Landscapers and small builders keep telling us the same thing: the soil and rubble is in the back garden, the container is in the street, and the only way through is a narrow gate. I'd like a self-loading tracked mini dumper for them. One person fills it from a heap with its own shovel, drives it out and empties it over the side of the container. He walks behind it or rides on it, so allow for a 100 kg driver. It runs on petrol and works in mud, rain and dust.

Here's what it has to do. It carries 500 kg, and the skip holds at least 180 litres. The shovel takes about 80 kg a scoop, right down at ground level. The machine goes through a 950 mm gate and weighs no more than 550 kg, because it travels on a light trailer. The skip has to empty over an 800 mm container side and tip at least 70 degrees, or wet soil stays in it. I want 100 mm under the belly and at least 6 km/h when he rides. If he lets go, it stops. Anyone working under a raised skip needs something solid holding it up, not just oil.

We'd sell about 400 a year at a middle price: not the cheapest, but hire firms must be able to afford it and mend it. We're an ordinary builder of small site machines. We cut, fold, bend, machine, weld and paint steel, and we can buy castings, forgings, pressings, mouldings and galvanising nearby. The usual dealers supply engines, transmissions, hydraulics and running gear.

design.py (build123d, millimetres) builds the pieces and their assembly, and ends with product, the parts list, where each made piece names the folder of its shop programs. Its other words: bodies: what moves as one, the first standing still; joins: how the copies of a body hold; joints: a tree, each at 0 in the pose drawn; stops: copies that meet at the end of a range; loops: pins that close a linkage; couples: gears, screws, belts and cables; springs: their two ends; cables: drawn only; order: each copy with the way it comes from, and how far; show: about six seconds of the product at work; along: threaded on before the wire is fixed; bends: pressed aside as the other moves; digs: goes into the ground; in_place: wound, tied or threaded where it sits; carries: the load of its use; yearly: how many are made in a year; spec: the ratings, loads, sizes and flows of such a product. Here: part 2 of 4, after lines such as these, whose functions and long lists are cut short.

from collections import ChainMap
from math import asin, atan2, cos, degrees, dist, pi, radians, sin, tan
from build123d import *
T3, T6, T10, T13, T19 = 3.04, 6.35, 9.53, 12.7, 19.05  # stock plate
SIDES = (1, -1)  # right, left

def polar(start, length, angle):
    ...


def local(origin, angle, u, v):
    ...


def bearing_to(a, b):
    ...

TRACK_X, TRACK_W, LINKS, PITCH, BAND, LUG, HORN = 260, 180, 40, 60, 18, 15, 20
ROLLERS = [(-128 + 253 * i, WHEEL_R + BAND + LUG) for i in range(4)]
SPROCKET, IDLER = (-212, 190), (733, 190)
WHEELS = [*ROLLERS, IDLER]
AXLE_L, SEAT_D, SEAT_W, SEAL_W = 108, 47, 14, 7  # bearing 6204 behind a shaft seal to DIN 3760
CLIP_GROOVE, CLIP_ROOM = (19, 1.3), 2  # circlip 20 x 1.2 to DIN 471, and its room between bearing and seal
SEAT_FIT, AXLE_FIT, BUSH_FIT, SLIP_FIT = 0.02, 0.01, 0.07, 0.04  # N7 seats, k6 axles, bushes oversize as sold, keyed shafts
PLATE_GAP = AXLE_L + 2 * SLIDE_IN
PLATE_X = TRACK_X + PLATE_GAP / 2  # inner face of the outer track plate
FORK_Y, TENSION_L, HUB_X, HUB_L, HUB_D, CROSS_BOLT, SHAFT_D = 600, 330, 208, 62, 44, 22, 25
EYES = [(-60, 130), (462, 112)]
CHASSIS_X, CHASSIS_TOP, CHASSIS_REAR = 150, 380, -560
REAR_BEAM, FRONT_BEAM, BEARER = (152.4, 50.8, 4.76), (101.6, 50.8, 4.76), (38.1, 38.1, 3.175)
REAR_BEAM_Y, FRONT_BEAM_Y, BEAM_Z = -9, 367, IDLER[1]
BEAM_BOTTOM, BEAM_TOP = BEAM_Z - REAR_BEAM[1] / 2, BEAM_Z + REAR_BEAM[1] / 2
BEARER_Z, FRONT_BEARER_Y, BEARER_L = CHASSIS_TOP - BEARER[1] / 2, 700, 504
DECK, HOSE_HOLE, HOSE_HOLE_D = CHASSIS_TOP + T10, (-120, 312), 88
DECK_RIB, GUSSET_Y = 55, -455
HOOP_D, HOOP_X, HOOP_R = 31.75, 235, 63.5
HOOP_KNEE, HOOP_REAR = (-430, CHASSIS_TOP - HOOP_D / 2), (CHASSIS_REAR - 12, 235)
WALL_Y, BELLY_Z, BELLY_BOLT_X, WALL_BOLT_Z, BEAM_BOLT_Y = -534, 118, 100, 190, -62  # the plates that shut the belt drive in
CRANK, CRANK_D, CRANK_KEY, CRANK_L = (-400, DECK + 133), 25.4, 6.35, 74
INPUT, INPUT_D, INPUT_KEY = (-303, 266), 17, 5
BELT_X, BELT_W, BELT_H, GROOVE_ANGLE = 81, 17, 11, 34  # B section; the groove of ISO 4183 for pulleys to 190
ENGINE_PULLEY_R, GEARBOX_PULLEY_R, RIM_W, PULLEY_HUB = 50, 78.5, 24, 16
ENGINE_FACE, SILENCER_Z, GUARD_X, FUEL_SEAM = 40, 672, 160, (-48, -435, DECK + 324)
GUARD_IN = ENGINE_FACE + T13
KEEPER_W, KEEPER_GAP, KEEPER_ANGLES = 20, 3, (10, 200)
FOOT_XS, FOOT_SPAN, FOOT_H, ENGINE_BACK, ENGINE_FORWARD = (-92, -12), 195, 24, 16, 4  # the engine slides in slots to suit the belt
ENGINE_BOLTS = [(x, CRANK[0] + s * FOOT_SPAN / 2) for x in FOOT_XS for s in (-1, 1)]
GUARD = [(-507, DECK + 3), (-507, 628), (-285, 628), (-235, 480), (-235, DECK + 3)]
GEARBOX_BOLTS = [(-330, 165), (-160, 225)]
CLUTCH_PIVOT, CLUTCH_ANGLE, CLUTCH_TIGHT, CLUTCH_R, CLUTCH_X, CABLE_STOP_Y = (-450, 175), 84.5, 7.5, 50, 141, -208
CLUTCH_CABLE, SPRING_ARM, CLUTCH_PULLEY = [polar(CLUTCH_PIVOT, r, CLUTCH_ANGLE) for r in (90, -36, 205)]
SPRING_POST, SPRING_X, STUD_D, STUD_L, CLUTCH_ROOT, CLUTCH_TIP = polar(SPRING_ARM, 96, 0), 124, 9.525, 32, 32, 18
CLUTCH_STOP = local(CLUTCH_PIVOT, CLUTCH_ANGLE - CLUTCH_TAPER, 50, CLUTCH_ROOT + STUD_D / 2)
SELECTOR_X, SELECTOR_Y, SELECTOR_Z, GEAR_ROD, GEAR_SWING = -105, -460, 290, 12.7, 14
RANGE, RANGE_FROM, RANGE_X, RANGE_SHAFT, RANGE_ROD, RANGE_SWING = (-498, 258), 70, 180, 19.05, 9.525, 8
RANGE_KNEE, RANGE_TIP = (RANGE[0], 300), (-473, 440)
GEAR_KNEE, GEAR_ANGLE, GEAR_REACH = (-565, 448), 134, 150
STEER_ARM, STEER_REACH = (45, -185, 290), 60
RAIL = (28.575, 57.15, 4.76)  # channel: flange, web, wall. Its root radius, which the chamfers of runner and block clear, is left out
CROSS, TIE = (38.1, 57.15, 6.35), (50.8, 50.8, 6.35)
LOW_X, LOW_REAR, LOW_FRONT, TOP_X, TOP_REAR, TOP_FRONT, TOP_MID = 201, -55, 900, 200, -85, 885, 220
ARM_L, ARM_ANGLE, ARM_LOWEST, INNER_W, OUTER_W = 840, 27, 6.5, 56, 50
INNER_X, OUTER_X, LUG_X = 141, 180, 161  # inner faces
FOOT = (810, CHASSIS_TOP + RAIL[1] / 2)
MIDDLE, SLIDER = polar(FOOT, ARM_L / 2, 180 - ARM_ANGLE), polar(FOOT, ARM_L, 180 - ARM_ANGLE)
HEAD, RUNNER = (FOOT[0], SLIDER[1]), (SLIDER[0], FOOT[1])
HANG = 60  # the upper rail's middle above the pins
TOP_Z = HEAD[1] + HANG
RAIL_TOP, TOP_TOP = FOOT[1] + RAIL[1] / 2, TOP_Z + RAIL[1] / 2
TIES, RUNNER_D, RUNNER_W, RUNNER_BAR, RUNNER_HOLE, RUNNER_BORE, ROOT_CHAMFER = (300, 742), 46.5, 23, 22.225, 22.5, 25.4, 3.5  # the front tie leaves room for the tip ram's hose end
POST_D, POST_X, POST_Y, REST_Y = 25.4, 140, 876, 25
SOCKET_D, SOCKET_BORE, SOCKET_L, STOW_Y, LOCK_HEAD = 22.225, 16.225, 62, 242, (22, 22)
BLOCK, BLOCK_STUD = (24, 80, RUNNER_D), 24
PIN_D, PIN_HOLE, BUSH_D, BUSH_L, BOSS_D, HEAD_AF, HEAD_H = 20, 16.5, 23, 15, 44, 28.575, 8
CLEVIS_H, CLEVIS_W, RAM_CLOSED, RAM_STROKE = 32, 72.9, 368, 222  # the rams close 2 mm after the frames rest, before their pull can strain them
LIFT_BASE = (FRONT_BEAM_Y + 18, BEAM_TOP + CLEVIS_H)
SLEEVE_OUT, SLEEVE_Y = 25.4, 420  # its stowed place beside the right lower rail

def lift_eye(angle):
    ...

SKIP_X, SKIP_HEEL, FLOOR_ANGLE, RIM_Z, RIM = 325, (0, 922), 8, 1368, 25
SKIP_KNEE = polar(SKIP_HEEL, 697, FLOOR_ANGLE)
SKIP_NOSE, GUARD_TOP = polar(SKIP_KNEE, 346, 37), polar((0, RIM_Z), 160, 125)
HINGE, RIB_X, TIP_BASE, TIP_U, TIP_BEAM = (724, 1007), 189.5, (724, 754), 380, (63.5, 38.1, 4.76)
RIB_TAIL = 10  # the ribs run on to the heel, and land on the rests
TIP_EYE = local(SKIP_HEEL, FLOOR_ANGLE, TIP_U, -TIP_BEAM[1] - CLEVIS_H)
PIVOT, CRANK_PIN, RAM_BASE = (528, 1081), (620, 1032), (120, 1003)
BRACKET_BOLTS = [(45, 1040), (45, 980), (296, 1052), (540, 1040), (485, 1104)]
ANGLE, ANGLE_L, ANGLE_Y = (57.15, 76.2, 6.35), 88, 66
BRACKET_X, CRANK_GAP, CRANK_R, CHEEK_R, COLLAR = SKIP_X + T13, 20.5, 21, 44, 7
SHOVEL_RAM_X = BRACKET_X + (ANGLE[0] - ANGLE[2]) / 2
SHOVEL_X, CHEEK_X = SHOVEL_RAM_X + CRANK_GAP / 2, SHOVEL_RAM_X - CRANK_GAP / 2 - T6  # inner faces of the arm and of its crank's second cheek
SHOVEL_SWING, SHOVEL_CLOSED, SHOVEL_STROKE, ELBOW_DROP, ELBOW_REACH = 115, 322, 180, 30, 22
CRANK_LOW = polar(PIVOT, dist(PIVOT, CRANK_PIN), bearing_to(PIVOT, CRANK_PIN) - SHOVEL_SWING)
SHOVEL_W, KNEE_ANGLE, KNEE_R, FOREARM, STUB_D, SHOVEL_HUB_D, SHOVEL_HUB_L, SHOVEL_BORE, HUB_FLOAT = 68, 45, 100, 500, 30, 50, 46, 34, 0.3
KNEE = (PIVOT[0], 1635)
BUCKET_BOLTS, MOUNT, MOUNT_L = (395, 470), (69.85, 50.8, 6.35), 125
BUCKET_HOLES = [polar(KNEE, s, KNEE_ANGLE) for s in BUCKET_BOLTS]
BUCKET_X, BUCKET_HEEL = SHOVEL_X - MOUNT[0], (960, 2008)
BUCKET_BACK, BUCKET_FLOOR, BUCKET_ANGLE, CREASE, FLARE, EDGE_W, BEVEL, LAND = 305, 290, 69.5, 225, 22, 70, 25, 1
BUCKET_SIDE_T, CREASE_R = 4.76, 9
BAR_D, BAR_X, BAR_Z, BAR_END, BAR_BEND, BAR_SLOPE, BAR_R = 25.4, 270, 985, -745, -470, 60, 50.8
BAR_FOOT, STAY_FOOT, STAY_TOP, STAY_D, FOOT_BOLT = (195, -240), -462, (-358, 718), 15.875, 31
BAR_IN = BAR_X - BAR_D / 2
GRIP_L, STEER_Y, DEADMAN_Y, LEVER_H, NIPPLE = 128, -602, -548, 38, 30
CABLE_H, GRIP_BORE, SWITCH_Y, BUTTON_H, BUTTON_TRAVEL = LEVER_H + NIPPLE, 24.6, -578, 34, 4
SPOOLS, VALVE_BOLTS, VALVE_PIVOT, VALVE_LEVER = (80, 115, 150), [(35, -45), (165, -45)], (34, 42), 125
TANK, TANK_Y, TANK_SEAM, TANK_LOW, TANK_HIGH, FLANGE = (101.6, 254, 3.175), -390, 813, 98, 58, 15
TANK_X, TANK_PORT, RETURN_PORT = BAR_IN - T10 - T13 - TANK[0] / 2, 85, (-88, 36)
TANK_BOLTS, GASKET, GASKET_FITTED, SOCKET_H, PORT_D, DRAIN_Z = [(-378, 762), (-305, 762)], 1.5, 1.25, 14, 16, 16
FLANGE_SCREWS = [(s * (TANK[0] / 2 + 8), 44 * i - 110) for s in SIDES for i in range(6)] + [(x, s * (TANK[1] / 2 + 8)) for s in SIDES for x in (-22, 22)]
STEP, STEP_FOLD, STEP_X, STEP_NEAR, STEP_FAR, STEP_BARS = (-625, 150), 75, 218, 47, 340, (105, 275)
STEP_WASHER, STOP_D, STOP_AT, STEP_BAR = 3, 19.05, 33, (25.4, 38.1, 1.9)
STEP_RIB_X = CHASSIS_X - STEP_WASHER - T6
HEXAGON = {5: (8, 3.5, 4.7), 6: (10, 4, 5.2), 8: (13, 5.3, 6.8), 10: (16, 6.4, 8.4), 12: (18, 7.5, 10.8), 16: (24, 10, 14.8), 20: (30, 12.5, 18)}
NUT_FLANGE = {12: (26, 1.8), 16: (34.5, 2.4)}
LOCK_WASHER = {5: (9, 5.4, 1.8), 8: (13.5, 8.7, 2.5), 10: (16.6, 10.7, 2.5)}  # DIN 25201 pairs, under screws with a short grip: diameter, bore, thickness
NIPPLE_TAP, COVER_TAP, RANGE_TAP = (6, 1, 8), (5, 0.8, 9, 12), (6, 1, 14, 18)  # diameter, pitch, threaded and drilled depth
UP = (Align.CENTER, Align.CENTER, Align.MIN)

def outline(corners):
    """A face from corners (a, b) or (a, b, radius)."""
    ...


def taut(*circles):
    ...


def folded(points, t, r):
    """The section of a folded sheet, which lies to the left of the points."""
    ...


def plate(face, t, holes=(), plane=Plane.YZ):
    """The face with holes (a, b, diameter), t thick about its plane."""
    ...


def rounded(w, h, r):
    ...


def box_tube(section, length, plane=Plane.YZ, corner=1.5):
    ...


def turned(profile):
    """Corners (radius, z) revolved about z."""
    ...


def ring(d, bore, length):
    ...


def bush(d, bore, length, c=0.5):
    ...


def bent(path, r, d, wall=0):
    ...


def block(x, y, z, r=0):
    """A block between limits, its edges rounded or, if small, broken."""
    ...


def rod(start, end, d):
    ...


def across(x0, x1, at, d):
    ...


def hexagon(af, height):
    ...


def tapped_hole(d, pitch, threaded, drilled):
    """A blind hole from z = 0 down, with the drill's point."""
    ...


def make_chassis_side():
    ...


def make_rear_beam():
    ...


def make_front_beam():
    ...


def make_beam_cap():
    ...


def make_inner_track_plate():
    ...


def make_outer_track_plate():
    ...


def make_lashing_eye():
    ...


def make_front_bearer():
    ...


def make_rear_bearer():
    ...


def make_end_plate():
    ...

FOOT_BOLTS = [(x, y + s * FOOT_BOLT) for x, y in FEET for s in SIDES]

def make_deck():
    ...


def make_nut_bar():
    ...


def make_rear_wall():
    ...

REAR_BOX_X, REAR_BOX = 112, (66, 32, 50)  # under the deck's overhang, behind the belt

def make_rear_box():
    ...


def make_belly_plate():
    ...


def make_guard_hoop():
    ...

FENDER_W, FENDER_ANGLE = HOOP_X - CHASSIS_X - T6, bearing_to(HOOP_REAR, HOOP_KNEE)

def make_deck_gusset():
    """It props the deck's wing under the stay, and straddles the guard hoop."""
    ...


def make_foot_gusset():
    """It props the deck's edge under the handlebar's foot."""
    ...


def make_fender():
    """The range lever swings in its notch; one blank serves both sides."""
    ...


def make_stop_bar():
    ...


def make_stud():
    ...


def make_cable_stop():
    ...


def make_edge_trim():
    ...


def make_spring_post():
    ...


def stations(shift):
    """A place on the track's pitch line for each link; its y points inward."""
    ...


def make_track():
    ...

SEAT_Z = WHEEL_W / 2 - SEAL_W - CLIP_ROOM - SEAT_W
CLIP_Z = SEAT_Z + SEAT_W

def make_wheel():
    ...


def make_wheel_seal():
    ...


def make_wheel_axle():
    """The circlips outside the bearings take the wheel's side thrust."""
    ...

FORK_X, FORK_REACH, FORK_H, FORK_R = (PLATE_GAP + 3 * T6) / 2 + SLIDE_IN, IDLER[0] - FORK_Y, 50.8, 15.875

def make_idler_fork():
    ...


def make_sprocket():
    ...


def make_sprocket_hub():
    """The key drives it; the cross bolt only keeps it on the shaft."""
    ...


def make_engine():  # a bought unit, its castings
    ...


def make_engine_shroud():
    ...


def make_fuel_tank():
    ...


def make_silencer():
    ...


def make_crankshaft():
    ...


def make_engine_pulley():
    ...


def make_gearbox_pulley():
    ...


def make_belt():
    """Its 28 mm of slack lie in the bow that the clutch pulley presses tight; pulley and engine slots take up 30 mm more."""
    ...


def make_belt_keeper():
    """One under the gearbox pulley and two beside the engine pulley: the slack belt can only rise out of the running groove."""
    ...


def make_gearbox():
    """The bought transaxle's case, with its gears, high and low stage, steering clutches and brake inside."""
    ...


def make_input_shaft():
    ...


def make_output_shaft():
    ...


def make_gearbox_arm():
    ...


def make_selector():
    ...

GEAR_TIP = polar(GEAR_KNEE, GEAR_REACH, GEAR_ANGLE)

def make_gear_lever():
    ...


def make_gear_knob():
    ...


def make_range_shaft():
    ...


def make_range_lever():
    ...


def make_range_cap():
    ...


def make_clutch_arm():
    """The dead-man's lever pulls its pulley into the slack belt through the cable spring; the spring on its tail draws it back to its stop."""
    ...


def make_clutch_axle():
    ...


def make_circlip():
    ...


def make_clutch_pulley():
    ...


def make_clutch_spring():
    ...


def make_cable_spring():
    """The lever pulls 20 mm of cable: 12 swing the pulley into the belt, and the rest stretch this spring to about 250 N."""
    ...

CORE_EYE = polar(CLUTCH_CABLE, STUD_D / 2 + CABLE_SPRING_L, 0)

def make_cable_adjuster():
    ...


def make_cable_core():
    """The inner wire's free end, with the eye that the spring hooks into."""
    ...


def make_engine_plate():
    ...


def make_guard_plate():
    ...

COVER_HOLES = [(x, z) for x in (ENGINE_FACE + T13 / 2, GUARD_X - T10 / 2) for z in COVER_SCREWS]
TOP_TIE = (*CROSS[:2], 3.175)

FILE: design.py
def make_arm_tie():
    return box_tube(TIE, 2 * INNER_X)


def make_pivot_boss(stock=0):
    return bush(BOSS_D, BUSH_D - stock, T19, 1)


RUNNER_END = LOW_X + RUNNER_W - 1.5


def make_runner_bar():
    return ring(RUNNER_BAR, 0, 2 * RUNNER_END)

def make_runner():
    return bush(RUNNER_D, RUNNER_BORE, RUNNER_W, ROOT_CHAMFER)


def make_clevis_lug():
    return plate(taut((-25, -CLEVIS_H, 0), (25, -CLEVIS_H, 0), (0, 0, 24)), T13, [(0, 0, PIN_D)])


def make_carriage():
    top = HANG + RAIL[1] / 2 - 6
    return plate(taut((0, 0, 24), (32, HANG - 10, 8), (32, top - 8, 8), (-32, top - 8, 8), (-32, HANG - 10, 8)), T10,
                 [(0, 0, PIN_HOLE), *[(s * BLOCK_STUD, HANG, STUD_D + 0.3) for s in SIDES]])


BLOCK_SECTION = [(s * z, x) for s in SIDES for z, x in ((BLOCK[2] / 2 - ROOT_CHAMFER, -BLOCK[0] / 2), (BLOCK[2] / 2, ROOT_CHAMFER - BLOCK[0] / 2), (BLOCK[2] / 2, BLOCK[0] / 2))[::s]]


def make_slide_block():
    with BuildPart() as p:
        add(plate(outline(BLOCK_SECTION), BLOCK[1], plane=Plane.ZX))
        add([across(-BLOCK[0], BLOCK[0], (s * BLOCK_STUD, 0), 10) for s in SIDES], mode=Mode.SUBTRACT)
    return p.part


def make_hinge_cheek():
    low, r = TOP_Z - RAIL[1] / 2, 1.5 * CROSS[2]
    face = taut((*HEAD, 25), (TOP_FRONT - r, low + r, r + 5), (TOP_FRONT - r, TOP_TOP - r, r + 5), (790, TOP_TOP + 25, -20), (758, 975, 10), (*HINGE, 24),
                (682, 975, 10), (680, low + 14, 8), (752, low - 14, -20))
    return plate(face, T10, [(*HEAD, PIN_HOLE), (*HINGE, PIN_HOLE)])


def make_tip_lug():
    y, low = TOP_FRONT - CROSS[0], TOP_Z - RAIL[1] / 2
    face = taut((*TIP_BASE, 24), (TOP_FRONT - 8, low - 22, 0), (TOP_FRONT - 8, TOP_TOP - 8, 0), (y - 12, TOP_TOP - 8, 0))
    return plate(face - outline([(y, low), (y + 50, low), (y + 50, low + 70), (y, low + 70)]), T13, [(*TIP_BASE, PIN_D)])


REST_L = SKIP_HEEL[1] + REST_Y * tan(radians(FLOOR_ANGLE)) - RIB_TAIL / cos(radians(FLOOR_ANGLE)) - TOP_TOP


def make_skip_rest():
    with BuildPart() as p:
        Cylinder(POST_D / 2, REST_L + 5, align=UP)
        split(bisect_by=Plane.XY.offset(REST_L).rotated((FLOOR_ANGLE, 0, 0)), keep=Keep.BOTTOM)
    return p.part


def greased(pin, at):
    """A grease way from the nipple in the head to a cross hole, that far under the head."""
    with BuildPart() as p:
        add(pin)
        add([Pos(0, 0, HEAD_H) * tapped_hole(*NIPPLE_TAP, HEAD_H + at + 3), rod((0, -PIN_D, -at), (0, PIN_D, -at), 3)], mode=Mode.SUBTRACT)
    return p.part


def shoulder_pin(journal, shank, relief, play):
    """The head stands on z = 0; a journal and an M16 shank point to -z. With a relief the nut runs up to the shoulder."""
    r, end = (PIN_D - play) / 2, -journal - shank
    root = [(6.5, -journal), (6.5, -journal - relief), (8, -journal - relief)] if relief else [(8, -journal)]
    return greased(hexagon(HEAD_AF, HEAD_H) + turned([(0, 0), (r, 0), (r, -journal), *root, (8, end + 1.5), (6.5, end), (0, end)]), journal / 2)


# Journal, shank, relief, play; their nuts take 90 N m. The rams' lugs are reamed singly and welded on a jig pin, so their pins have more play
SHORT_PIN, CENTRE_PIN, RAM_PIN = (20.5, 35, 0, 0.08), (39.5, 42, 0, 0.08), (CLEVIS_W, 23, 4, 0.25)


def make_pivot_pin():
    return shoulder_pin(*SHORT_PIN)


def make_centre_pin():
    return shoulder_pin(*CENTRE_PIN)


def make_ram_pin():
    return shoulder_pin(*RAM_PIN)


def make_grease_nipple():  # DIN 71412 A
    return hexagon(7, 3) + turned([(0, -5.5), (3, -5.5), (3, 3), (2.2, 5.5), (3.25, 7.5), (2, 10), (0, 10)])


def ports(closed, stroke):
    return closed - stroke - 55, closed - 62


def barrel(bore, rod_d, closed, stroke, eye, neck):
    """A cylinder's barrel along y from its base eye."""
    outer, end, floor = bore + 8, closed - 32, closed - stroke - 85
    with BuildPart() as p:
        add([across(-eye / 2, eye / 2, (0, 0), 40), rod((0, 12, 0), (0, neck, 0), 34), rod((0, neck, 0), (0, end, 0), outer)])
        add([rod((0, y, 0), (0, y, -outer / 2 - 16), 18) for y in ports(closed, stroke)])
        add([across(-eye, eye, (0, 0), PIN_D + 0.1), rod((0, floor, 0), (0, floor + stroke + 25, 0), bore), rod((0, floor, 0), (0, end, 0), rod_d + 0.1)], mode=Mode.SUBTRACT)
    return p.part


def piston_rod(bore, rod_d, stroke, eye):
    """Its eye is at the origin, its piston toward -y."""
    with BuildPart() as p:
        add([across(-eye / 2, eye / 2, (0, 0), 40), rod((0, -14, 0), (0, -stroke - 70, 0), min(rod_d, eye)),
             rod((0, -26, 0), (0, -stroke - 70, 0), rod_d), rod((0, -stroke - 60, 0), (0, -stroke - 85, 0), bore - 0.1)])
        add(across(-eye, eye, (0, 0), PIN_D + 0.1), mode=Mode.SUBTRACT)
    return p.part


def make_ram_barrel():
    return barrel(50, 28, RAM_CLOSED, RAM_STROKE, 46, 47) + block((-55, -26), (75, 135), (-18, 18))  # its load-holding valve


def make_ram_rod():
    return piston_rod(50, 28, RAM_STROKE, 46)


def make_shovel_barrel():
    seats = [rod((0, y, -21), (0, y, -26), 24) for y in ports(SHOVEL_CLOSED, SHOVEL_STROKE)]  # the port fittings tighten on these
    return barrel(40, 20, SHOVEL_CLOSED, SHOVEL_STROKE, 47, 24) + seats + block((-15, 15), (36, 70), (-46, -21))  # its load-holding valve


def make_port_fitting():
    """A swivel elbow, which turns the hose in under the skip."""
    with BuildPart() as p:
        add([hexagon(22, 14), rod((0, 0, 0), (0, 0, -4), 21), rod((0, 0, 0), (0, 0, -ELBOW_DROP - 8), 16), rod((0, 0, -ELBOW_DROP), (ELBOW_REACH, 0, -ELBOW_DROP), 14)])
        add(rod((0, 0, 0), (0, 0, 14), 18), mode=Mode.SUBTRACT)
    return p.part


def make_shovel_rod():
    return piston_rod(40, 20, SHOVEL_STROKE, 19)


# ---- Skip

def make_skip_shell():
    line = [polar(GUARD_TOP, 26, 215), GUARD_TOP, (0, RIM_Z), SKIP_HEEL, SKIP_KNEE, SKIP_NOSE, polar(SKIP_NOSE, 24, -53)]
    return plate(folded(line, T3, 4), 2 * (SKIP_X - T3))


def skip_side(s):
    """The outer face lies at x = 0; the rim is folded outward and down."""
    rear, front, low = 24, 765, RIM_Z - 12
    face = outline([(*SKIP_HEEL, 7), SKIP_KNEE, polar(SKIP_NOSE, 20, -53), polar(polar(SKIP_NOSE, 20, -53), 7, 37), (front + 18, low), (rear - 4, low), (rear - 4, RIM_Z),
                    (*polar(GUARD_TOP, 8, 35), 5), (*polar(GUARD_TOP, 28, 215), 5), (0, 1222)])
    rim = [(0, low), (0, RIM_Z - T3), (RIM, RIM_Z - T3), (RIM, RIM_Z - 24)]
    with BuildPart() as p:
        add(plate(face, T3, [*[(*b, 11) for b in BRACKET_BOLTS], (*RAM_BASE, PIN_D + 0.5)], Plane.YZ.offset(-T3 / 2)))
        add(plate(folded(rim, T3, 4), front - rear, plane=Plane.XZ.offset(-(front + rear) / 2)))
    return p.part if s > 0 else mirror(p.part, Plane.YZ)


def make_right_skip_side():
    return skip_side(1)


def make_left_skip_side():
    return skip_side(-1)


def make_skip_rib():
    underside = [(*local(SKIP_HEEL, FLOOR_ANGLE, u, -depth), 0) for u, depth in ((9, 0), (9, RIB_TAIL), (39, RIB_TAIL), (60, 26), (TIP_U, 58))]
    face = taut(*underside, (*HINGE, 35), (*polar(SKIP_KNEE, 110, 37), 0), (*polar(SKIP_KNEE, 7 / cos(radians(14.5)), 112.5), -7))
    return plate(face, T6, [(*HINGE, BOSS_D + 0.3)])


def make_tip_beam():
    return box_tube(TIP_BEAM, 2 * RIB_X - T6)


# ---- Shovel

def make_shovel_bracket():
    face = outline([(24, 956, 8), (148, 956, 8), (160, 974, 8), (578, 1018, 20), (578, 1118, 25), (515, 1126, 30), (24, 1056, 8)])
    return plate(face, T13, [*[(*b, 11) for b in BRACKET_BOLTS], (*RAM_BASE, PIN_D), (*PIVOT, STUB_D + 0.3)])


def make_ram_angle():
    w, h, t = ANGLE
    with BuildPart() as p:
        add(plate(outline([(0, 0), (0, h), (t, h), (t, t), (w, t), (w, 0)]), ANGLE_L, plane=Plane.XY))
        add(across(0, t, (RAM_BASE[0] - ANGLE_Y, 0), PIN_D), mode=Mode.SUBTRACT)
    return p.part


def make_ram_gusset():
    """Two close the angle to a box, and carry its outer leg's share of the ram's force into the bracket."""
    w, h, t = ANGLE
    return plate(outline([(0, 0), (0, h - t), (t - w, h - t), (t - w, 6), (t - w + 6, 0)]), T6, plane=Plane.XY)


STOP_FACE = bearing_to(PIVOT, CRANK_LOW) + degrees(asin((CHEEK_R - CRANK_R) / dist(PIVOT, CRANK_PIN)))  # the way the lowered cheek's upper edge runs


def make_arm_stop():
    """The lowered crank lies against it, so that the push into the heap does not pass through the ram."""
    return plate(Pos(77, -CHEEK_R - 14) * rounded(36, 28, 3), T19)


STUB_L = T13 + COLLAR + SHOVEL_HUB_L + 2 * HUB_FLOAT
HUB_END = SKIP_X + STUB_L - HUB_FLOAT


def make_shovel_stub():
    """Its collar is fillet welded to the bracket; the bevel at its back takes a second weld, which is ground flush."""
    r, root = STUB_D / 2 - 0.04, T13 + COLLAR
    return turned([(0, 0), (r - 5, 0), (r, 5), (r, T13), (BOSS_D / 2, T13), (BOSS_D / 2, root), (r + 1, root), (r, root + 1.5), (r, STUB_L - 1), (r - 1, STUB_L),
                   (5, STUB_L), (5, STUB_L - 22), (4.25, STUB_L - 22), (4.25, STUB_L - 28), (0, STUB_L - 30.5)])


HUB_NIPPLE = HUB_END - SHOVEL_RAM_X


def shovel_hub_blank(stock=0):
    return bush(SHOVEL_HUB_D, SHOVEL_BORE - stock, SHOVEL_HUB_L, 1)


def make_shovel_hub():
    return shovel_hub_blank() - rod((0, 0, HUB_NIPPLE), (0, -SHOVEL_HUB_D, HUB_NIPPLE), NIPPLE_TAP[0])

def make_shovel_bush():
    return Pos(0, 0, 3) * ring(SHOVEL_BORE + BUSH_FIT, STUB_D, 40) - rod((0, 0, HUB_NIPPLE), (0, -SHOVEL_HUB_D, HUB_NIPPLE), 4)


def make_crank_cheek():
    return plate(taut((*PIVOT, CHEEK_R), (*CRANK_PIN, CRANK_R)), T6, [(*PIVOT, SHOVEL_HUB_D + 0.3), (*CRANK_PIN, PIN_D)])


CRANK_GRIP, CRANK_GREASE = T13 + CRANK_GAP + T6 + 0.3, T13 + CRANK_GAP / 2


def crank_pin_blank():
    r, end = PIN_D / 2 - 0.04, -CRANK_GRIP - 4.5
    groove = [(r, -CRANK_GRIP), (9.5, -CRANK_GRIP), (9.5, -CRANK_GRIP - 1.3), (r, -CRANK_GRIP - 1.3)]  # circlip DIN 471
    return turned([(0, HEAD_H), (13, HEAD_H), (14, HEAD_H - 1), (14, 0), (r, 0), *groove, (r, end + 1), (r - 1, end), (0, end)])


def make_crank_pin():
    return greased(crank_pin_blank(), CRANK_GREASE)


def make_crank_clip():
    return Pos(-0.5) * ring(23.2, 0, 1.2) - [ring(19, 0, 1.2), block((0, 13), (-1, 1), (0, 1.2))]


def make_cap_washer():
    return bush(BOSS_D, 10.5, 5, 1)


def make_shovel_arm():
    w = SHOVEL_W / 2
    bend = (KNEE[0] + KNEE_R, KNEE[1] - KNEE_R * tan(radians(KNEE_ANGLE / 2)))
    tips = [(*local(KNEE, KNEE_ANGLE, FOREARM - 10, s * (10 - w)), 10) for s in SIDES]
    face = taut((*PIVOT, w), (*CRANK_PIN, CRANK_R), (PIVOT[0] + w + 250, PIVOT[1] + 150, -250), (*bend, w - KNEE_R), *tips, (*bend, w + KNEE_R))
    return plate(face, T13, [(*PIVOT, SHOVEL_HUB_D + 0.3), (*CRANK_PIN, PIN_D), *[(*p, 13) for p in (polar(KNEE, 320, KNEE_ANGLE), *BUCKET_HOLES)]])


ARM_RIB = [(0, PIVOT[0] + 8, PIVOT[1] + 50), (0, KNEE[0] - 12, PIVOT[1] + 150), (0, *polar(KNEE, 13, 157.5)), (0, *local(KNEE, KNEE_ANGLE, 285, 12))]


def make_arm_rib():
    return bent(ARM_RIB, KNEE_R, 12.7)


def make_bucket_shell():
    """The back wall runs from the heel toward -y; its corners follow the flared sides."""
    x, cut = BUCKET_X - BUCKET_SIDE_T, (BUCKET_BACK - CREASE) * tan(radians(FLARE))
    with BuildPart() as p:
        add(plate(folded([(-BUCKET_BACK, 0), (0, 0), polar((0, 0), BUCKET_FLOOR, BUCKET_ANGLE)], T3, 4), 2 * x))
        add([plate(outline([(s * x, CREASE_R - CREASE), (s * BUCKET_X, -BUCKET_BACK), (s * (x - cut), -BUCKET_BACK), (s * x, -CREASE, CREASE_R)]), 20, plane=Plane.XY) for s in SIDES], mode=Mode.SUBTRACT)
    return p.part

def bucket_side(s):
    lip, top, t = polar((0, 0), BUCKET_FLOOR, BUCKET_ANGLE), 168, BUCKET_SIDE_T
    end = (-t - (BUCKET_BACK - CREASE) * tan(radians(FLARE)), -BUCKET_BACK)
    with BuildPart() as p:
        add(plate(folded([(-t, 120), (-t, -CREASE), end], t, CREASE_R), 600, plane=Plane.XY))
        add(plate(outline([(0, 0, 7), lip, (-64, 276), (-198, 183), (5 - CREASE, top), (-320, top), (-320, 0)]), 100), mode=Mode.INTERSECT)
        chamfer(p.edges().filter_by_position(Axis.Z, top - 1, top + 1).sort_by(Axis.Y)[0], 62)
    return p.part if s > 0 else mirror(p.part, Plane.YZ)


def make_right_bucket_side():
    return bucket_side(1)


def make_left_bucket_side():
    return bucket_side(-1)


def make_cutting_edge():
    return plate(outline([(0, 0), (0, LAND), (-(T6 - LAND) / tan(radians(BEVEL)), T6), (-EDGE_W, T6), (-EDGE_W, 0)]), 2 * (BUCKET_X - BUCKET_SIDE_T))


def make_bucket_mount():
    with BuildPart() as p:
        add(box_tube(MOUNT, MOUNT_L, Plane.XZ))
        add([across(-MOUNT[0], 0, (s * (BUCKET_BOLTS[1] - BUCKET_BOLTS[0]) / 2, 0), 13) for s in SIDES], mode=Mode.SUBTRACT)
    return p.part


# ---- Handlebars and controls

def bar_path(s):
    knee = polar((BAR_BEND, BAR_Z), 400, -BAR_SLOPE)
    return [(s * BAR_X, BAR_END, BAR_Z), (s * BAR_X, BAR_BEND, BAR_Z), (s * BAR_X, *knee), (s * BAR_FOOT[0], BAR_FOOT[1], 480), (s * BAR_FOOT[0], BAR_FOOT[1], DECK + T6)]


def make_right_handlebar():
    return bent(bar_path(1), BAR_R, BAR_D, 2.5)


def make_left_handlebar():
    return bent(bar_path(-1), BAR_R, BAR_D, 2.5)


def make_bar_foot():
    return plate(rounded(42, 2 * FOOT_BOLT + 26, 8), T6, [(0, s * FOOT_BOLT, 9) for s in SIDES], Plane.XY)


STAY_L, STAY_ANGLE = dist((STAY_FOOT, DECK + T6), STAY_TOP), bearing_to((STAY_FOOT, DECK + T6), STAY_TOP)


def make_stay():
    with BuildPart() as p:
        add(rod((0, 0, -10), (0, 0, STAY_L + 13), STAY_D))
        split(bisect_by=Plane.XY.rotated((90 - STAY_ANGLE, 0, 0)))
        add(across(-STAY_D, STAY_D, (0, STAY_L), 8.2), mode=Mode.SUBTRACT)
    return p.part


def make_bar_plate():
    """It runs along the handlebar above and below the tank's bolts, for a long seam."""
    high, low = [polar((BAR_BEND, BAR_Z), s, -BAR_SLOPE) for s in (230, 305)]
    return plate(taut((*STAY_TOP, 15), (*low, 15), (*TANK_BOLTS[1], 17), (*high, 15), (*TANK_BOLTS[0], 17)), T10, [(*STAY_TOP, 8), *[(*b, 9) for b in TANK_BOLTS]])


CONSOLE = Pos(0, BAR_BEND, BAR_Z) * Rot(90 - BAR_SLOPE, 0, 0)  # z runs up its sloping face
CONSOLE_T, CONSOLE_R, CONSOLE_FACE, CONSOLE_LIP = 4.76, 7, 76, 48  # the gauge and the lower lip, which clears the tank's elbow
CONSOLE_LOW = polar((BAR_BEND, BAR_Z), CONSOLE_FACE, -BAR_SLOPE)
CONSOLE_SECTION = [polar(CONSOLE_LOW, CONSOLE_LIP, -BAR_SLOPE - 105), CONSOLE_LOW, (BAR_BEND, BAR_Z), (BAR_BEND - 52, BAR_Z), (BAR_BEND - 52, BAR_Z - 30)]


def make_console():
    """Both edges are folded, so that it carries the valve as a channel."""
    with BuildPart() as p:
        add(plate(folded(CONSOLE_SECTION, CONSOLE_T, CONSOLE_R), 2 * (BAR_IN - T3)))
        add([CONSOLE * rod((x, -10, z), (x, 10, z), 9) for x, z in VALVE_BOLTS], mode=Mode.SUBTRACT)
    return p.part


def make_console_end():
    """It shuts the channel's end, and ties both lips to the handlebar."""
    first, *bends, last = CONSOLE_SECTION
    return plate(outline([first, *[(*p, CONSOLE_R + CONSOLE_T) for p in bends], last]), T3)


def make_valve():
    y, z = VALVE_PIVOT
    with BuildPart() as p:
        add([block((10, 182), (0, 64), (-66, 10), 5), rod((30, y, 0), (30, y, 44), 26), rod((30, y, 40), (30, y, 66), 12)])
        for x in SPOOLS:
            add([block((x - 15, x + 15), (y - 18, y + 18), (5, z + 10), 4), rod((x, y, -60), (x, y, -88), 26)])
            add([rod((x, 60, h), (x, 92, h), 19) for h in (-10, -44)])
            add(block((x - 6, x + 6), (y - 10, y + 10), (z - 10, z + 12)), mode=Mode.SUBTRACT)
            add(across(x - 8, x + 8, VALVE_PIVOT, 6))
        add([rod((30, 60, -28), (30, 92, -28), 21), across(180, 205, (y, -28), 21)])
        add([rod((x, 0, h), (x, 18, h), 8) for x, h in VALVE_BOLTS], mode=Mode.SUBTRACT)
    return p.part


def make_valve_lever():
    return across(-5.8, 5.8, (0, 0), 16) + rod((0, 0, 0), (0, 0, VALVE_LEVER), 8) - across(-6, 6, (0, 0), 6.1)


def make_valve_knob():
    return turned([(4, 0), (4, -25), (7, -25), (10.5, 26, 5), (0, 26), (0, 0)])


def make_grip():
    ribs = [(r, z + dz) for z in range(16, GRIP_L - 16, 12) for r, dz in ((17, 0), (17, 8), (16, 9), (16, 11))]
    return turned([(0, -5), (18.5, -5, 4), (18.5, 8), *ribs, (17, GRIP_L - 6), (20, GRIP_L - 5), (20, GRIP_L), (GRIP_BORE / 2, GRIP_L), (GRIP_BORE / 2, 0), (0, 0)])


EAR_X = -24


def on_collar(width, *bodies):
    """A control's bodies on a slit collar round the bar, which runs along y."""
    w = width / 2
    with BuildPart() as p:
        add([rod((0, -w, 0), (0, w, 0), 35), block((EAR_X - 7, -12), (-7, 7), (-8, 8), 2), *bodies])
        add([rod((0, -50, 0), (0, 50, 0), BAR_D), block((-40, 0), (-w, w), (-1, 1))], mode=Mode.SUBTRACT)
        add([rod((EAR_X, 0, 0), (EAR_X, 0, 8), 5.5), rod((EAR_X, 0, 0), (EAR_X, 0, -8), 5)], mode=Mode.SUBTRACT)
    return p.part


def make_lever_bracket():
    body = block((-12, 12), (-14, 26), (-CABLE_H - 8, -19), 3) - block((-5.2, 5.2), (-15, 12), (-CABLE_H - 9, -22))
    return on_collar(24, body, block((-9, 9), (-11, 11), (-21, -14)), across(-14, 14, (0, -LEVER_H), 6), rod((0, 20, -CABLE_H), (0, 42, -CABLE_H), 9))


def hand_lever(blade):
    return plate(blade + taut((0, 0, 9), (0, -NIPPLE, 5)), 10, [(0, 0, 6.1)])


def make_steering_lever():
    return hand_lever(taut((0, 0, 9), (-45, -100, 94), (-140, -84, 7), (-40, -112, -94)))


def make_clutch_lever():
    return hand_lever(taut((0, 0, 9), (*polar((0, 0), 185, 216), 4)))


def make_lever_sleeve():
    return rod((0, *polar((0, 0), 95, 216)), (0, *polar((0, 0), 194, 216)), 19) - make_clutch_lever()


def make_stop_switch():
    return on_collar(18, block((-13, 13), (-9, 13), (14, 46), 3) - rod((0, -9, BUTTON_H), (0, 6, BUTTON_H), 12.1))


def make_stop_button():
    return turned([(0, -10), (6, -10), (6, BUTTON_TRAVEL), (15, BUTTON_TRAVEL), (15, 12, 4), (0, 12)])


def make_throttle():
    return on_collar(20, block((14, 30), (-16, 16), (-30, 12), 5), rod((24, 0, -20), (24, -26, -62), 8), rod((22, 10, -12), (22, 34, -12), 8))


# ---- Oil tank

def tank_plan(grow):
    return rounded(TANK[0] + 2 * grow, TANK[1] + 2 * grow, 3 * TANK[2] + grow)


def make_tank_body():
    with BuildPart() as p:
        add(box_tube(TANK, TANK_LOW, Plane.XY, 3))
        add(rod((0, 0, DRAIN_Z - TANK_LOW / 2), (0, TANK[1], DRAIN_Z - TANK_LOW / 2), PORT_D), mode=Mode.SUBTRACT)
    return p.part


def make_tank_hood():
    with BuildPart() as p:
        add(box_tube(TANK, TANK_HIGH, Plane.XY, 3))
        add(across(0, TANK[0], (RETURN_PORT[0], RETURN_PORT[1] - TANK_HIGH / 2), PORT_D), mode=Mode.SUBTRACT)
    return p.part


def make_tank_end():
    return plate(tank_plan(-1), T3, [(0, TANK_PORT, PORT_D)], Plane.XY)


def flange(t, hole):
    return plate(tank_plan(FLANGE) - tank_plan(-TANK[2] - 2), t, [(*p, hole) for p in FLANGE_SCREWS], Plane.XY)


def make_body_flange():
    return flange(T6, 5)


def make_hood_flange():
    return flange(T3, 5.5)


def make_tank_gasket():
    return flange(GASKET, 5.5)


def make_tank_pad():
    """It reaches from the floor to the flange, which take the tank's weight off the thin wall; its notches clear the tips of the flange's and the stay's screws."""
    (y0, _), (y1, _), top = *TANK_BOLTS, TANK_SEAM - T6
    face = Pos((y0 + y1) / 2, top - TANK_LOW / 2) * rounded(y1 - y0 + 36, TANK_LOW, 6)
    notches = [(TANK_Y + y, top, 14) for x, y in FLANGE_SCREWS if x > TANK[0] / 2]
    return plate(face, T13, [*notches, (STAY_TOP[0], top - TANK_LOW, 32), *[(*b, 8) for b in TANK_BOLTS]])


def make_tank_socket():
    return bush(28, 18, SOCKET_H)  # M18 x 1.5 port


def make_elbow():
    with BuildPart() as p:
        add([rod((0, 0, -10), (0, 0, 22), 18), hexagon(24, 7), rod((-8, 0, 18), (38, 0, 18), 17), rod((24, 0, 18), (52, 0, 18), 21)])
        add([rod((0, 0, -10), (0, 0, 20), 12), rod((-4, 0, 18), (52, 0, 18), 12)], mode=Mode.SUBTRACT)
    return p.part


def make_breather():
    return turned([(0, -10), (9, -10), (9, 0), (17, 0), (17, 20, 5), (0, 20)])


def make_strainer():
    """Its cage; the mesh over the windows is left out"""
    with BuildPart() as p:
        add(turned([(7, -10), (9, -10), (9, 0), (23, 0), (23, 70), (0, 70), (0, 68), (21.5, 68), (21.5, 4), (7, 4)]))
        with Locations((0, 0, 36)), PolarLocations(22, 6):
            Box(8, 16, 54, mode=Mode.SUBTRACT)
    return p.part


def make_drain_plug():
    return turned([(0, -10), (9, -10), (9, 0), (11.5, 0), (11.5, 4), (0, 4)]) + Pos(0, 0, 4) * hexagon(17, 8)


DROP_PIPE, DROP_PATH = (15.875, 1.2), [(0, 0, 0), (-62, 0, 0), (-62, 0, -110)]


def make_drop_pipe():
    return bent(DROP_PATH, 31.75, *DROP_PIPE)


# ---- Platform, drawn folded down about its hinge

def make_tread():
    x, drop, middle = STEP_X, 26, (STEP_NEAR + STEP_FAR - 10) / 2
    holes = [(32 * i + 16 * (j % 2), -STEP_NEAR - 26 - 30 * j) for j in range(9) for i in range(-6, 7 - j % 2)]
    with BuildPart() as p:
        add(plate(folded([(x, -drop), (x, 0), (-x, 0), (-x, -drop)], T3, 4), STEP_FAR - 10 - STEP_NEAR, plane=Plane.XZ.offset(middle)))
        add(plate(folded([(10 - STEP_FAR, 0), (-STEP_FAR, 0), (-STEP_FAR, -drop)], T3, 4), 2 * x - 22))
        with Locations(*[h for h in holes if abs(h[0]) < x - 30]):
            Cylinder(8, 3 * T3, mode=Mode.SUBTRACT)
    return p.part


def make_platform_rib():
    """The notch at its hinge meets the stop bar at both ends of the swing."""
    ear = STEP_FOLD + 2 * degrees(atan2(STOP_D / 2, STOP_AT))
    face = outline([(0, 0), (46, 0), (46, -20, 12), (-30, -44, 60), (8 - STEP_FAR, -44, 30), (8 - STEP_FAR, -T3), (6 - STEP_NEAR, -T3, 4), (*local((0, 0), ear, 44, 20), 8), polar((0, 0), 44, ear)])
    return plate(face + Circle(22), T6, [(0, 0, PIN_D + 0.2)])


def make_platform_bar():
    return box_tube(STEP_BAR, 2 * STEP_RIB_X)


DISCS_L = SHORT_PIN[0] - STEP_WASHER - T6


def make_disc_springs():
    """Five discs back to back, 13.25 long when free: they press the rib on its friction washer with 1400 N."""
    step = DISCS_L / 5
    outside = [(20 - 3 * (i % 2), step * i) for i in range(6)]
    return turned([*outside, (10.2, DISCS_L), (10.2, step / 2), (17, 0)])


# ---- Standard parts

def bolt(d, length):
    return hexagon(*HEXAGON[d][:2]) + rod((0, 0, 0), (0, 0, -length), d)


def nut(d, lock=True):
    af, _, height = HEXAGON[d]
    body = hexagon(af, height) - rod((0, 0, 0), (0, 0, height), d)
    return body + Pos(0, 0, height) * ring(0.9 * af, d, 0.3 * d) if lock else body


def flange_nut(d):
    return nut(d) + ring(NUT_FLANGE[d][0], d, NUT_FLANGE[d][1])


def cap_screw(length):
    return Cylinder(4.25, 5, align=UP) + rod((0, 0, 0), (0, 0, -length), 5) - Pos(0, 0, 2.5) * hexagon(4, 3)


# ---- Places

def at(p, angle=0):
    return Pos(0, *p) * Rot(angle, 0, 0)


def pair(x, place=Pos()):
    return [Pos(s * x) * place for s in SIDES]


def out(x, p, sides=SIDES):
    """On both sides, z pointing outward."""
    return [Pos(s * x, *p) * Rot(0, 90 * s, 0) for s in sides]


def inward(x, p, sides=SIDES):
    return [Pos(s * x, *p) * Rot(0, -90 * s, 0) for s in sides]


def handed(x, place):
    """On both sides, the right one turned over about y."""
    return [Pos(x) * place * Rot(0, 180, 0), Pos(-x) * place]


def each(way, x, points):
    return [place for p in points for place in way(x, p)]


def on_washers(d, seats):
    return [seat * Pos(0, 0, LOCK_WASHER[d][2]) for seat in seats]


def copies(piece, *places):
    return [place * piece for group in places for place in (group if isinstance(group, list) else [group])]


INNER, OUTER = at(FOOT, 180 - ARM_ANGLE), at(RUNNER, ARM_ANGLE)
FLOOR, BUCKET, PLATFORM = at(SKIP_HEEL, FLOOR_ANGLE), at(BUCKET_HEEL, KNEE_ANGLE), at(STEP, -STEP_FOLD)
OIL = Pos(TANK_X, TANK_Y, TANK_SEAM)
LIFT_EYE = lift_eye(ARM_ANGLE)
RAMS = [(LIFT_BASE, LIFT_EYE), (TIP_BASE, TIP_EYE)]
RAM_EYES = [*RAMS[0], *RAMS[1]]
SHOVEL_AIM = bearing_to(RAM_BASE, CRANK_PIN)
CLEVIS_X, OUTSIDE, RIGHT = (CLEVIS_W - T13) / 2, CHASSIS_X + T6, (1,)
HOOD_Z = GASKET_FITTED + T3
PORTS = [OIL * Pos(0, TANK_PORT, -T6 - TANK_LOW - T3) * Rot(0, 180, 0) * Rot(0, 0, -90),
         OIL * Pos(TANK[0] / 2, RETURN_PORT[0], HOOD_Z + RETURN_PORT[1]) * Rot(0, 90, 0) * Rot(0, 0, 180),
         OIL * Pos(0, TANK_PORT, HOOD_Z + TANK_HIGH + T3), OIL * Pos(0, TANK_PORT, -T6 - TANK_LOW),
         OIL * Pos(0, TANK[1] / 2, DRAIN_Z - T6 - TANK_LOW) * Rot(-90, 0, 0)]  # suction, return, breather, strainer, drain
BRACKETS = [*pair(BAR_X, at((STEER_Y, BAR_Z))), Pos(-BAR_X, DEADMAN_Y, BAR_Z) * Rot(0, 180, 0)]
COLLARS = [*BRACKETS, Pos(BAR_X, SWITCH_Y, BAR_Z), Pos(BAR_X, -542, BAR_Z)]
# Each shoulder pin: the x of its shoulder, its place, its sides, and what it clamps
JOINT_PINS = [(LUG_X, FOOT, SIDES, T10), (LUG_X, SLIDER, SIDES, T10), (TOP_X, HEAD, SIDES, T10), (TOP_X, HINGE, SIDES, T10), (CHASSIS_X, STEP, SIDES, T6), (CHASSIS_X, CLUTCH_PIVOT, RIGHT, T6)]
NUT_SEATS = [*[place for x, p, sides, t in JOINT_PINS for place in out(x + t, p, sides)], *out(OUTER_X + T19, MIDDLE),
             *[out(CLEVIS_W / 2, p)[0] for p in RAM_EYES], *inward(SKIP_X - T3, RAM_BASE)]
PIVOT_PINS = [place for x, p, sides, _ in JOINT_PINS for place in inward(x - SHORT_PIN[0], p, sides)]
CENTRE_PINS, CRANK_PINS, SHOVEL_HUBS = inward(OUTER_X - CENTRE_PIN[0], MIDDLE), out(SHOVEL_X + T13, CRANK_PIN), inward(HUB_END, PIVOT)
RAM_PINS = [*[out(CLEVIS_W / 2, p)[1] for p in RAM_EYES], *out(SKIP_X - T3 + CLEVIS_W, RAM_BASE)]
NIPPLES = [*[p * Pos(0, 0, HEAD_H) for p in PIVOT_PINS + CENTRE_PINS + RAM_PINS + CRANK_PINS], *[p * at((-SHOVEL_HUB_D / 2, HUB_NIPPLE), 90) for p in SHOVEL_HUBS]]
RAM_BARRELS = [at(a, bearing_to(a, b)) * Rot(0, 180, 0) for a, b in RAMS]  # their ports face the hoses, which come from below
SHOVEL_BARRELS = pair(SHOVEL_RAM_X, at(RAM_BASE, SHOVEL_AIM))
PORT_FITTINGS = [b * Pos(0, y, -40) * Rot(0, 0, 90 + 90 * s) for y in ports(SHOVEL_CLOSED, SHOVEL_STROKE) for b, s in zip(SHOVEL_BARRELS, SIDES)]

SPROCKET_TURN = bearing_to(SPROCKET, min((tuple(s.position)[:2] for s in stations(0)), key=lambda p: p[0]))
HUBS = [Pos(0, *SPROCKET) * Rot(SPROCKET_TURN, 0, 0) * place * Rot(0, 0, 90) for place in out(HUB_X, (0, 0))]
WHEEL_PLACES = each(out, TRACK_X, WHEELS)
SEATS = [place * Pos(0, 0, z) for place in WHEEL_PLACES for z in (SEAT_Z, -SEAT_Z - SEAT_W)]
WHEEL_ENDS = [place * Rot(turn, 0, 0) for place in WHEEL_PLACES for turn in (0, 180)]
PULLEYS = [Pos(BELT_X, *CRANK) * Rot(0, 90, 0) * Rot(0, 0, 180), Pos(BELT_X, *INPUT) * Rot(0, -90, 0)]
CLUTCH_SEAT = inward(BELT_X + 5.5, CLUTCH_PULLEY)[0]
SELECTORS = [Pos(SELECTOR_X, SELECTOR_Y, SELECTOR_Z), Pos(RANGE_FROM, *RANGE) * Rot(0, 0, 90)]
COVER_SEATS = [Pos(x, GUARD[0][0] - T3, z) * Rot(90, 0, 0) for x, z in COVER_HOLES]
FOOT_SEATS, VALVE_SEATS = [Pos(*p, DECK + T6) for p in FOOT_BOLTS], [CONSOLE * Pos(x, -CONSOLE_T, z) * Rot(90, 0, 0) for x, z in VALVE_BOLTS]

BELLY_SEATS = pair(BELLY_BOLT_X, at((WALL_Y - T3, WALL_BOLT_Z), 90)) + pair(BELLY_BOLT_X, at((BEAM_BOLT_Y, BEAM_BOTTOM - T3), 180))
M10_SEATS = each(out, OUTSIDE, GEARBOX_BOLTS) + out(SKIP_X + STUB_L + 5, PIVOT)
PUMP, STOW = Pos(GUARD_X, *CRANK), Pos(LOW_X + RAIL[0] + SOCKET_D / 2, STOW_Y, RAIL_TOP)
SLEEVE = Pos(LOW_X + RAIL[0] + SLEEVE_OUT, SLEEVE_Y, FOOT[1] + T10 / 2 + TOP_TIE[2] - TOP_TIE[0] / 2)  # it hangs on its bracket

if __name__ == "__main__":
    assembly = Compound(children=[
        *copies(make_chassis_side(), pair(CHASSIS_X + T6 / 2)),  # Chassis side
        *copies(make_rear_beam(), at((REAR_BEAM_Y, BEAM_Z))),  # Rear beam
        *copies(make_front_beam(), at((FRONT_BEAM_Y, BEAM_Z))),  # Front beam
        *copies(make_beam_cap(), pair(PLATE_X - T10 / 2, at((REAR_BEAM_Y, BEAM_Z)))),  # Beam cap
        *copies(make_inner_track_plate(), pair(PLATE_X - PLATE_GAP - T6 / 2)),  # Inner track plate
        *copies(make_outer_track_plate(), pair(PLATE_X + T6 / 2)),  # Outer track plate
        *copies(make_lashing_eye(), [Pos(s * (PLATE_X + T6), *p) * Rot(0, 0, 90 - 90 * s) for p in EYES for s in SIDES]),  # Lashing eye
        *copies(make_rear_bearer(), at((LOW_REAR + BEARER[0] / 2, BEARER_Z))),  # Rear bearer
        *copies(make_front_bearer(), at((FRONT_BEARER_Y, BEARER_Z))),  # Front bearer
        *copies(make_end_plate(), Pos(0, LOW_REAR - T6 / 2)),  # End plate
        *copies(make_deck(), Pos(0, 0, DECK - T10 / 2)),  # Deck
        *copies(make_deck_gusset(), [Pos(0, GUSSET_Y) * Rot(0, 0, 90 - 90 * s) for s in SIDES]),  # Deck gusset
        *copies(make_foot_gusset(), [Pos(0, BAR_FOOT[1]) * Rot(0, 0, 90 - 90 * s) for s in SIDES]),  # Foot gusset
        *copies(make_rear_wall(), Pos(0, WALL_Y + T6 / 2)),  # Rear wall
        *copies(make_rear_box(), Pos(REAR_BOX_X, WALL_Y, CHASSIS_TOP - REAR_BOX[2] / 2)),  # Rear box
        *copies(make_belly_plate(), Pos()),  # Belly plate
        *copies(make_guard_hoop(), Pos()),  # Guard hoop
        *copies(make_fender(), handed(HOOP_X - FENDER_W / 2, at(local(HOOP_REAR, FENDER_ANGLE, 115, (HOOP_D + T3) / 2), FENDER_ANGLE))),  # Fender
        *copies(make_stop_bar(), inward(CHASSIS_X, local(STEP, 0, STOP_AT, STOP_D / 2), RIGHT)),  # Stop bar
        *copies(make_stud(), each(out, LUG_X, [(SLIDER[0] + s * BLOCK_STUD, TOP_Z) for s in SIDES]), inward(CHASSIS_X, CLUTCH_STOP, RIGHT)),  # Stud
        *copies(make_spring_post(), out(CHASSIS_X, SPRING_POST, RIGHT), *[out(CLUTCH_X + T13 / 2, p, RIGHT) for p in (SPRING_ARM, CLUTCH_CABLE)]),  # Spring post
        *copies(make_cable_stop(), Pos(0, CABLE_STOP_Y - T6 / 2)),  # Cable stop
        *copies(make_cable_adjuster(), Pos(SPRING_X) * at((CABLE_STOP_Y + 15, CORE_EYE[1]), -90)),  # Cable adjuster
        *copies(make_cable_core(), Pos(SPRING_X) * at(CORE_EYE, -90)),  # Cable core
        *copies(make_edge_trim(), out(CHASSIS_X, HOSE_HOLE, RIGHT)),  # Edge trim
        *copies(make_track(), pair(TRACK_X)),  # Track
        *copies(make_wheel(), WHEEL_PLACES),  # Wheel
        *copies(make_wheel_axle(), WHEEL_PLACES),  # Wheel axle
        *copies(ring(28.6, 20, SEAT_W), SEATS),  # Wheel inner ring
        *copies(ring(SEAT_D, 28.7, SEAT_W), SEATS),  # Wheel outer ring
        *copies(make_crank_clip(), [end * Pos(0, 0, CLIP_Z + 0.05) for end in WHEEL_ENDS]),  # Wheel clip
        *copies(make_wheel_seal(), [end * Pos(0, 0, CLIP_Z + CLIP_ROOM) for end in WHEEL_ENDS]),  # Wheel seal
        *copies(bolt(12, 140), each(inward, PLATE_X - PLATE_GAP - T6, ROLLERS)),  # Axle bolt
        *copies(bolt(12, 150), inward(TRACK_X - FORK_X - T6 / 2, IDLER)),  # Idler bolt
        *copies(flange_nut(12), each(out, PLATE_X + T6, ROLLERS), out(TRACK_X + FORK_X + T6 / 2, IDLER), each(inward, SHOVEL_X - MOUNT[2], BUCKET_HOLES)),  # Nut M12
        *copies(make_idler_fork(), pair(TRACK_X, at((FORK_Y, BEAM_Z)))),  # Idler fork
        *copies(rod((0, 0, 0), (0, 0, -TENSION_L), 20), pair(TRACK_X, at((FORK_Y, BEAM_Z), -90))),  # Tension rod
        *copies(nut(20, False), *[pair(TRACK_X, at((FRONT_BEAM_Y + s * FRONT_BEAM[0] / 2, BEAM_Z), -90 * s)) for s in SIDES]),  # Tension nut
        *copies(make_sprocket(), pair(TRACK_X, at(SPROCKET, SPROCKET_TURN))),  # Sprocket
        *copies(make_sprocket_hub(), HUBS),  # Sprocket hub
        *copies(bolt(10, 60), [h * at((-HUB_D / 2, CROSS_BOLT), 90) for h in HUBS]),  # Cross bolt
        *copies(make_engine(), Pos()),  # Engine
        *copies(make_engine_shroud(), Pos()),  # Engine shroud
        *copies(make_fuel_tank(), Pos()),  # Fuel tank
        *copies(make_silencer(), Pos()),  # Silencer
        *copies(make_crankshaft(), Pos()),  # Crankshaft
        *copies(make_nut_bar(), [Pos(x, CRANK[0], CHASSIS_TOP - T10 / 2) for x in FOOT_XS]),  # Nut bar
        *copies(bolt(10, 45), [Pos(*p, DECK + FOOT_H) for p in ENGINE_BOLTS]),  # Engine bolt
        *copies(make_engine_pulley(), PULLEYS[0]),  # Engine pulley
        *copies(make_gearbox_pulley(), PULLEYS[1]),  # Gearbox pulley
        *copies(rod((0, 0, 0), (0, 0, -10), 6), [p * at(((d - SLIP_FIT) / 2 + 10, -(RIM_W + PULLEY_HUB) / 2), -90) for p, d in zip(PULLEYS, (CRANK_D, INPUT_D))], out(RANGE_X + RANGE_ROD / 2 + 10, RANGE, RIGHT)),  # Set screw
        *copies(make_belt(), Pos(BELT_X)),  # Belt
        *copies(make_belt_keeper(), [Pos(GUARD_IN) * at(polar(CRANK, ENGINE_PULLEY_R + KEEPER_GAP + T6 / 2, a), a) * Rot(0, 90, 0) for a in KEEPER_ANGLES], Pos(BELT_X, INPUT[0], BELLY_Z)),  # Belt keeper
        *copies(make_gearbox(), Pos()),  # Gearbox
        *copies(make_input_shaft(), Pos()),  # Input shaft
        *copies(make_output_shaft(), HUBS),  # Output shaft
        *copies(make_gearbox_arm(), pair(STEER_ARM[0], at(STEER_ARM[1:]))),  # Steering arm
        *copies(make_gearbox_arm(), at(STEER_ARM[1:])),  # Brake arm
        *copies(make_selector(), SELECTORS),  # Selector
        *copies(make_gear_lever(), Pos(SELECTOR_X)),  # Gear lever
        *copies(make_gear_knob(), Pos(SELECTOR_X) * at(GEAR_TIP, GEAR_ANGLE - 90)),  # Gear knob
        *copies(cap_screw(30), [s * at((-15, -14), 180) for s in SELECTORS]),  # Lever screw
        *copies(make_range_shaft(), out(RANGE_FROM, RANGE, RIGHT)),  # Range shaft
        *copies(make_range_lever(), Pos(RANGE_X)),  # Range lever
        *copies(make_range_cap(), Pos(RANGE_X) * at(RANGE_TIP, bearing_to(RANGE_KNEE, RANGE_TIP) - 90)),  # Range cap
        *copies(make_clutch_arm(), Pos(CLUTCH_X)),  # Clutch arm
        *copies(make_clutch_axle(), inward(CLUTCH_X - T13 / 2, CLUTCH_PULLEY, RIGHT)),  # Clutch axle
        *copies(make_clutch_pulley(), inward(BELT_X, CLUTCH_PULLEY, RIGHT)),  # Clutch pulley
        *copies(ring(21.4, 15, 11), CLUTCH_SEAT),  # Clutch inner ring
        *copies(ring(35, 21.5, 11), CLUTCH_SEAT),  # Clutch outer ring
        *copies(make_circlip(), CLUTCH_SEAT * Pos(0, 0, 11)),  # Circlip
        *copies(make_clutch_spring(), Pos(SPRING_X) * at(polar(SPRING_ARM, STUD_D / 2, 0), -90)),  # Clutch spring
        *copies(make_cable_spring(), Pos(SPRING_X) * at(polar(CLUTCH_CABLE, STUD_D / 2, 0), -90)),  # Cable spring
        *copies(make_engine_plate(), Pos(ENGINE_FACE + T13 / 2)),  # Engine plate
        *copies(make_guard_plate(), Pos(GUARD_X - T10 / 2)),  # Guard plate
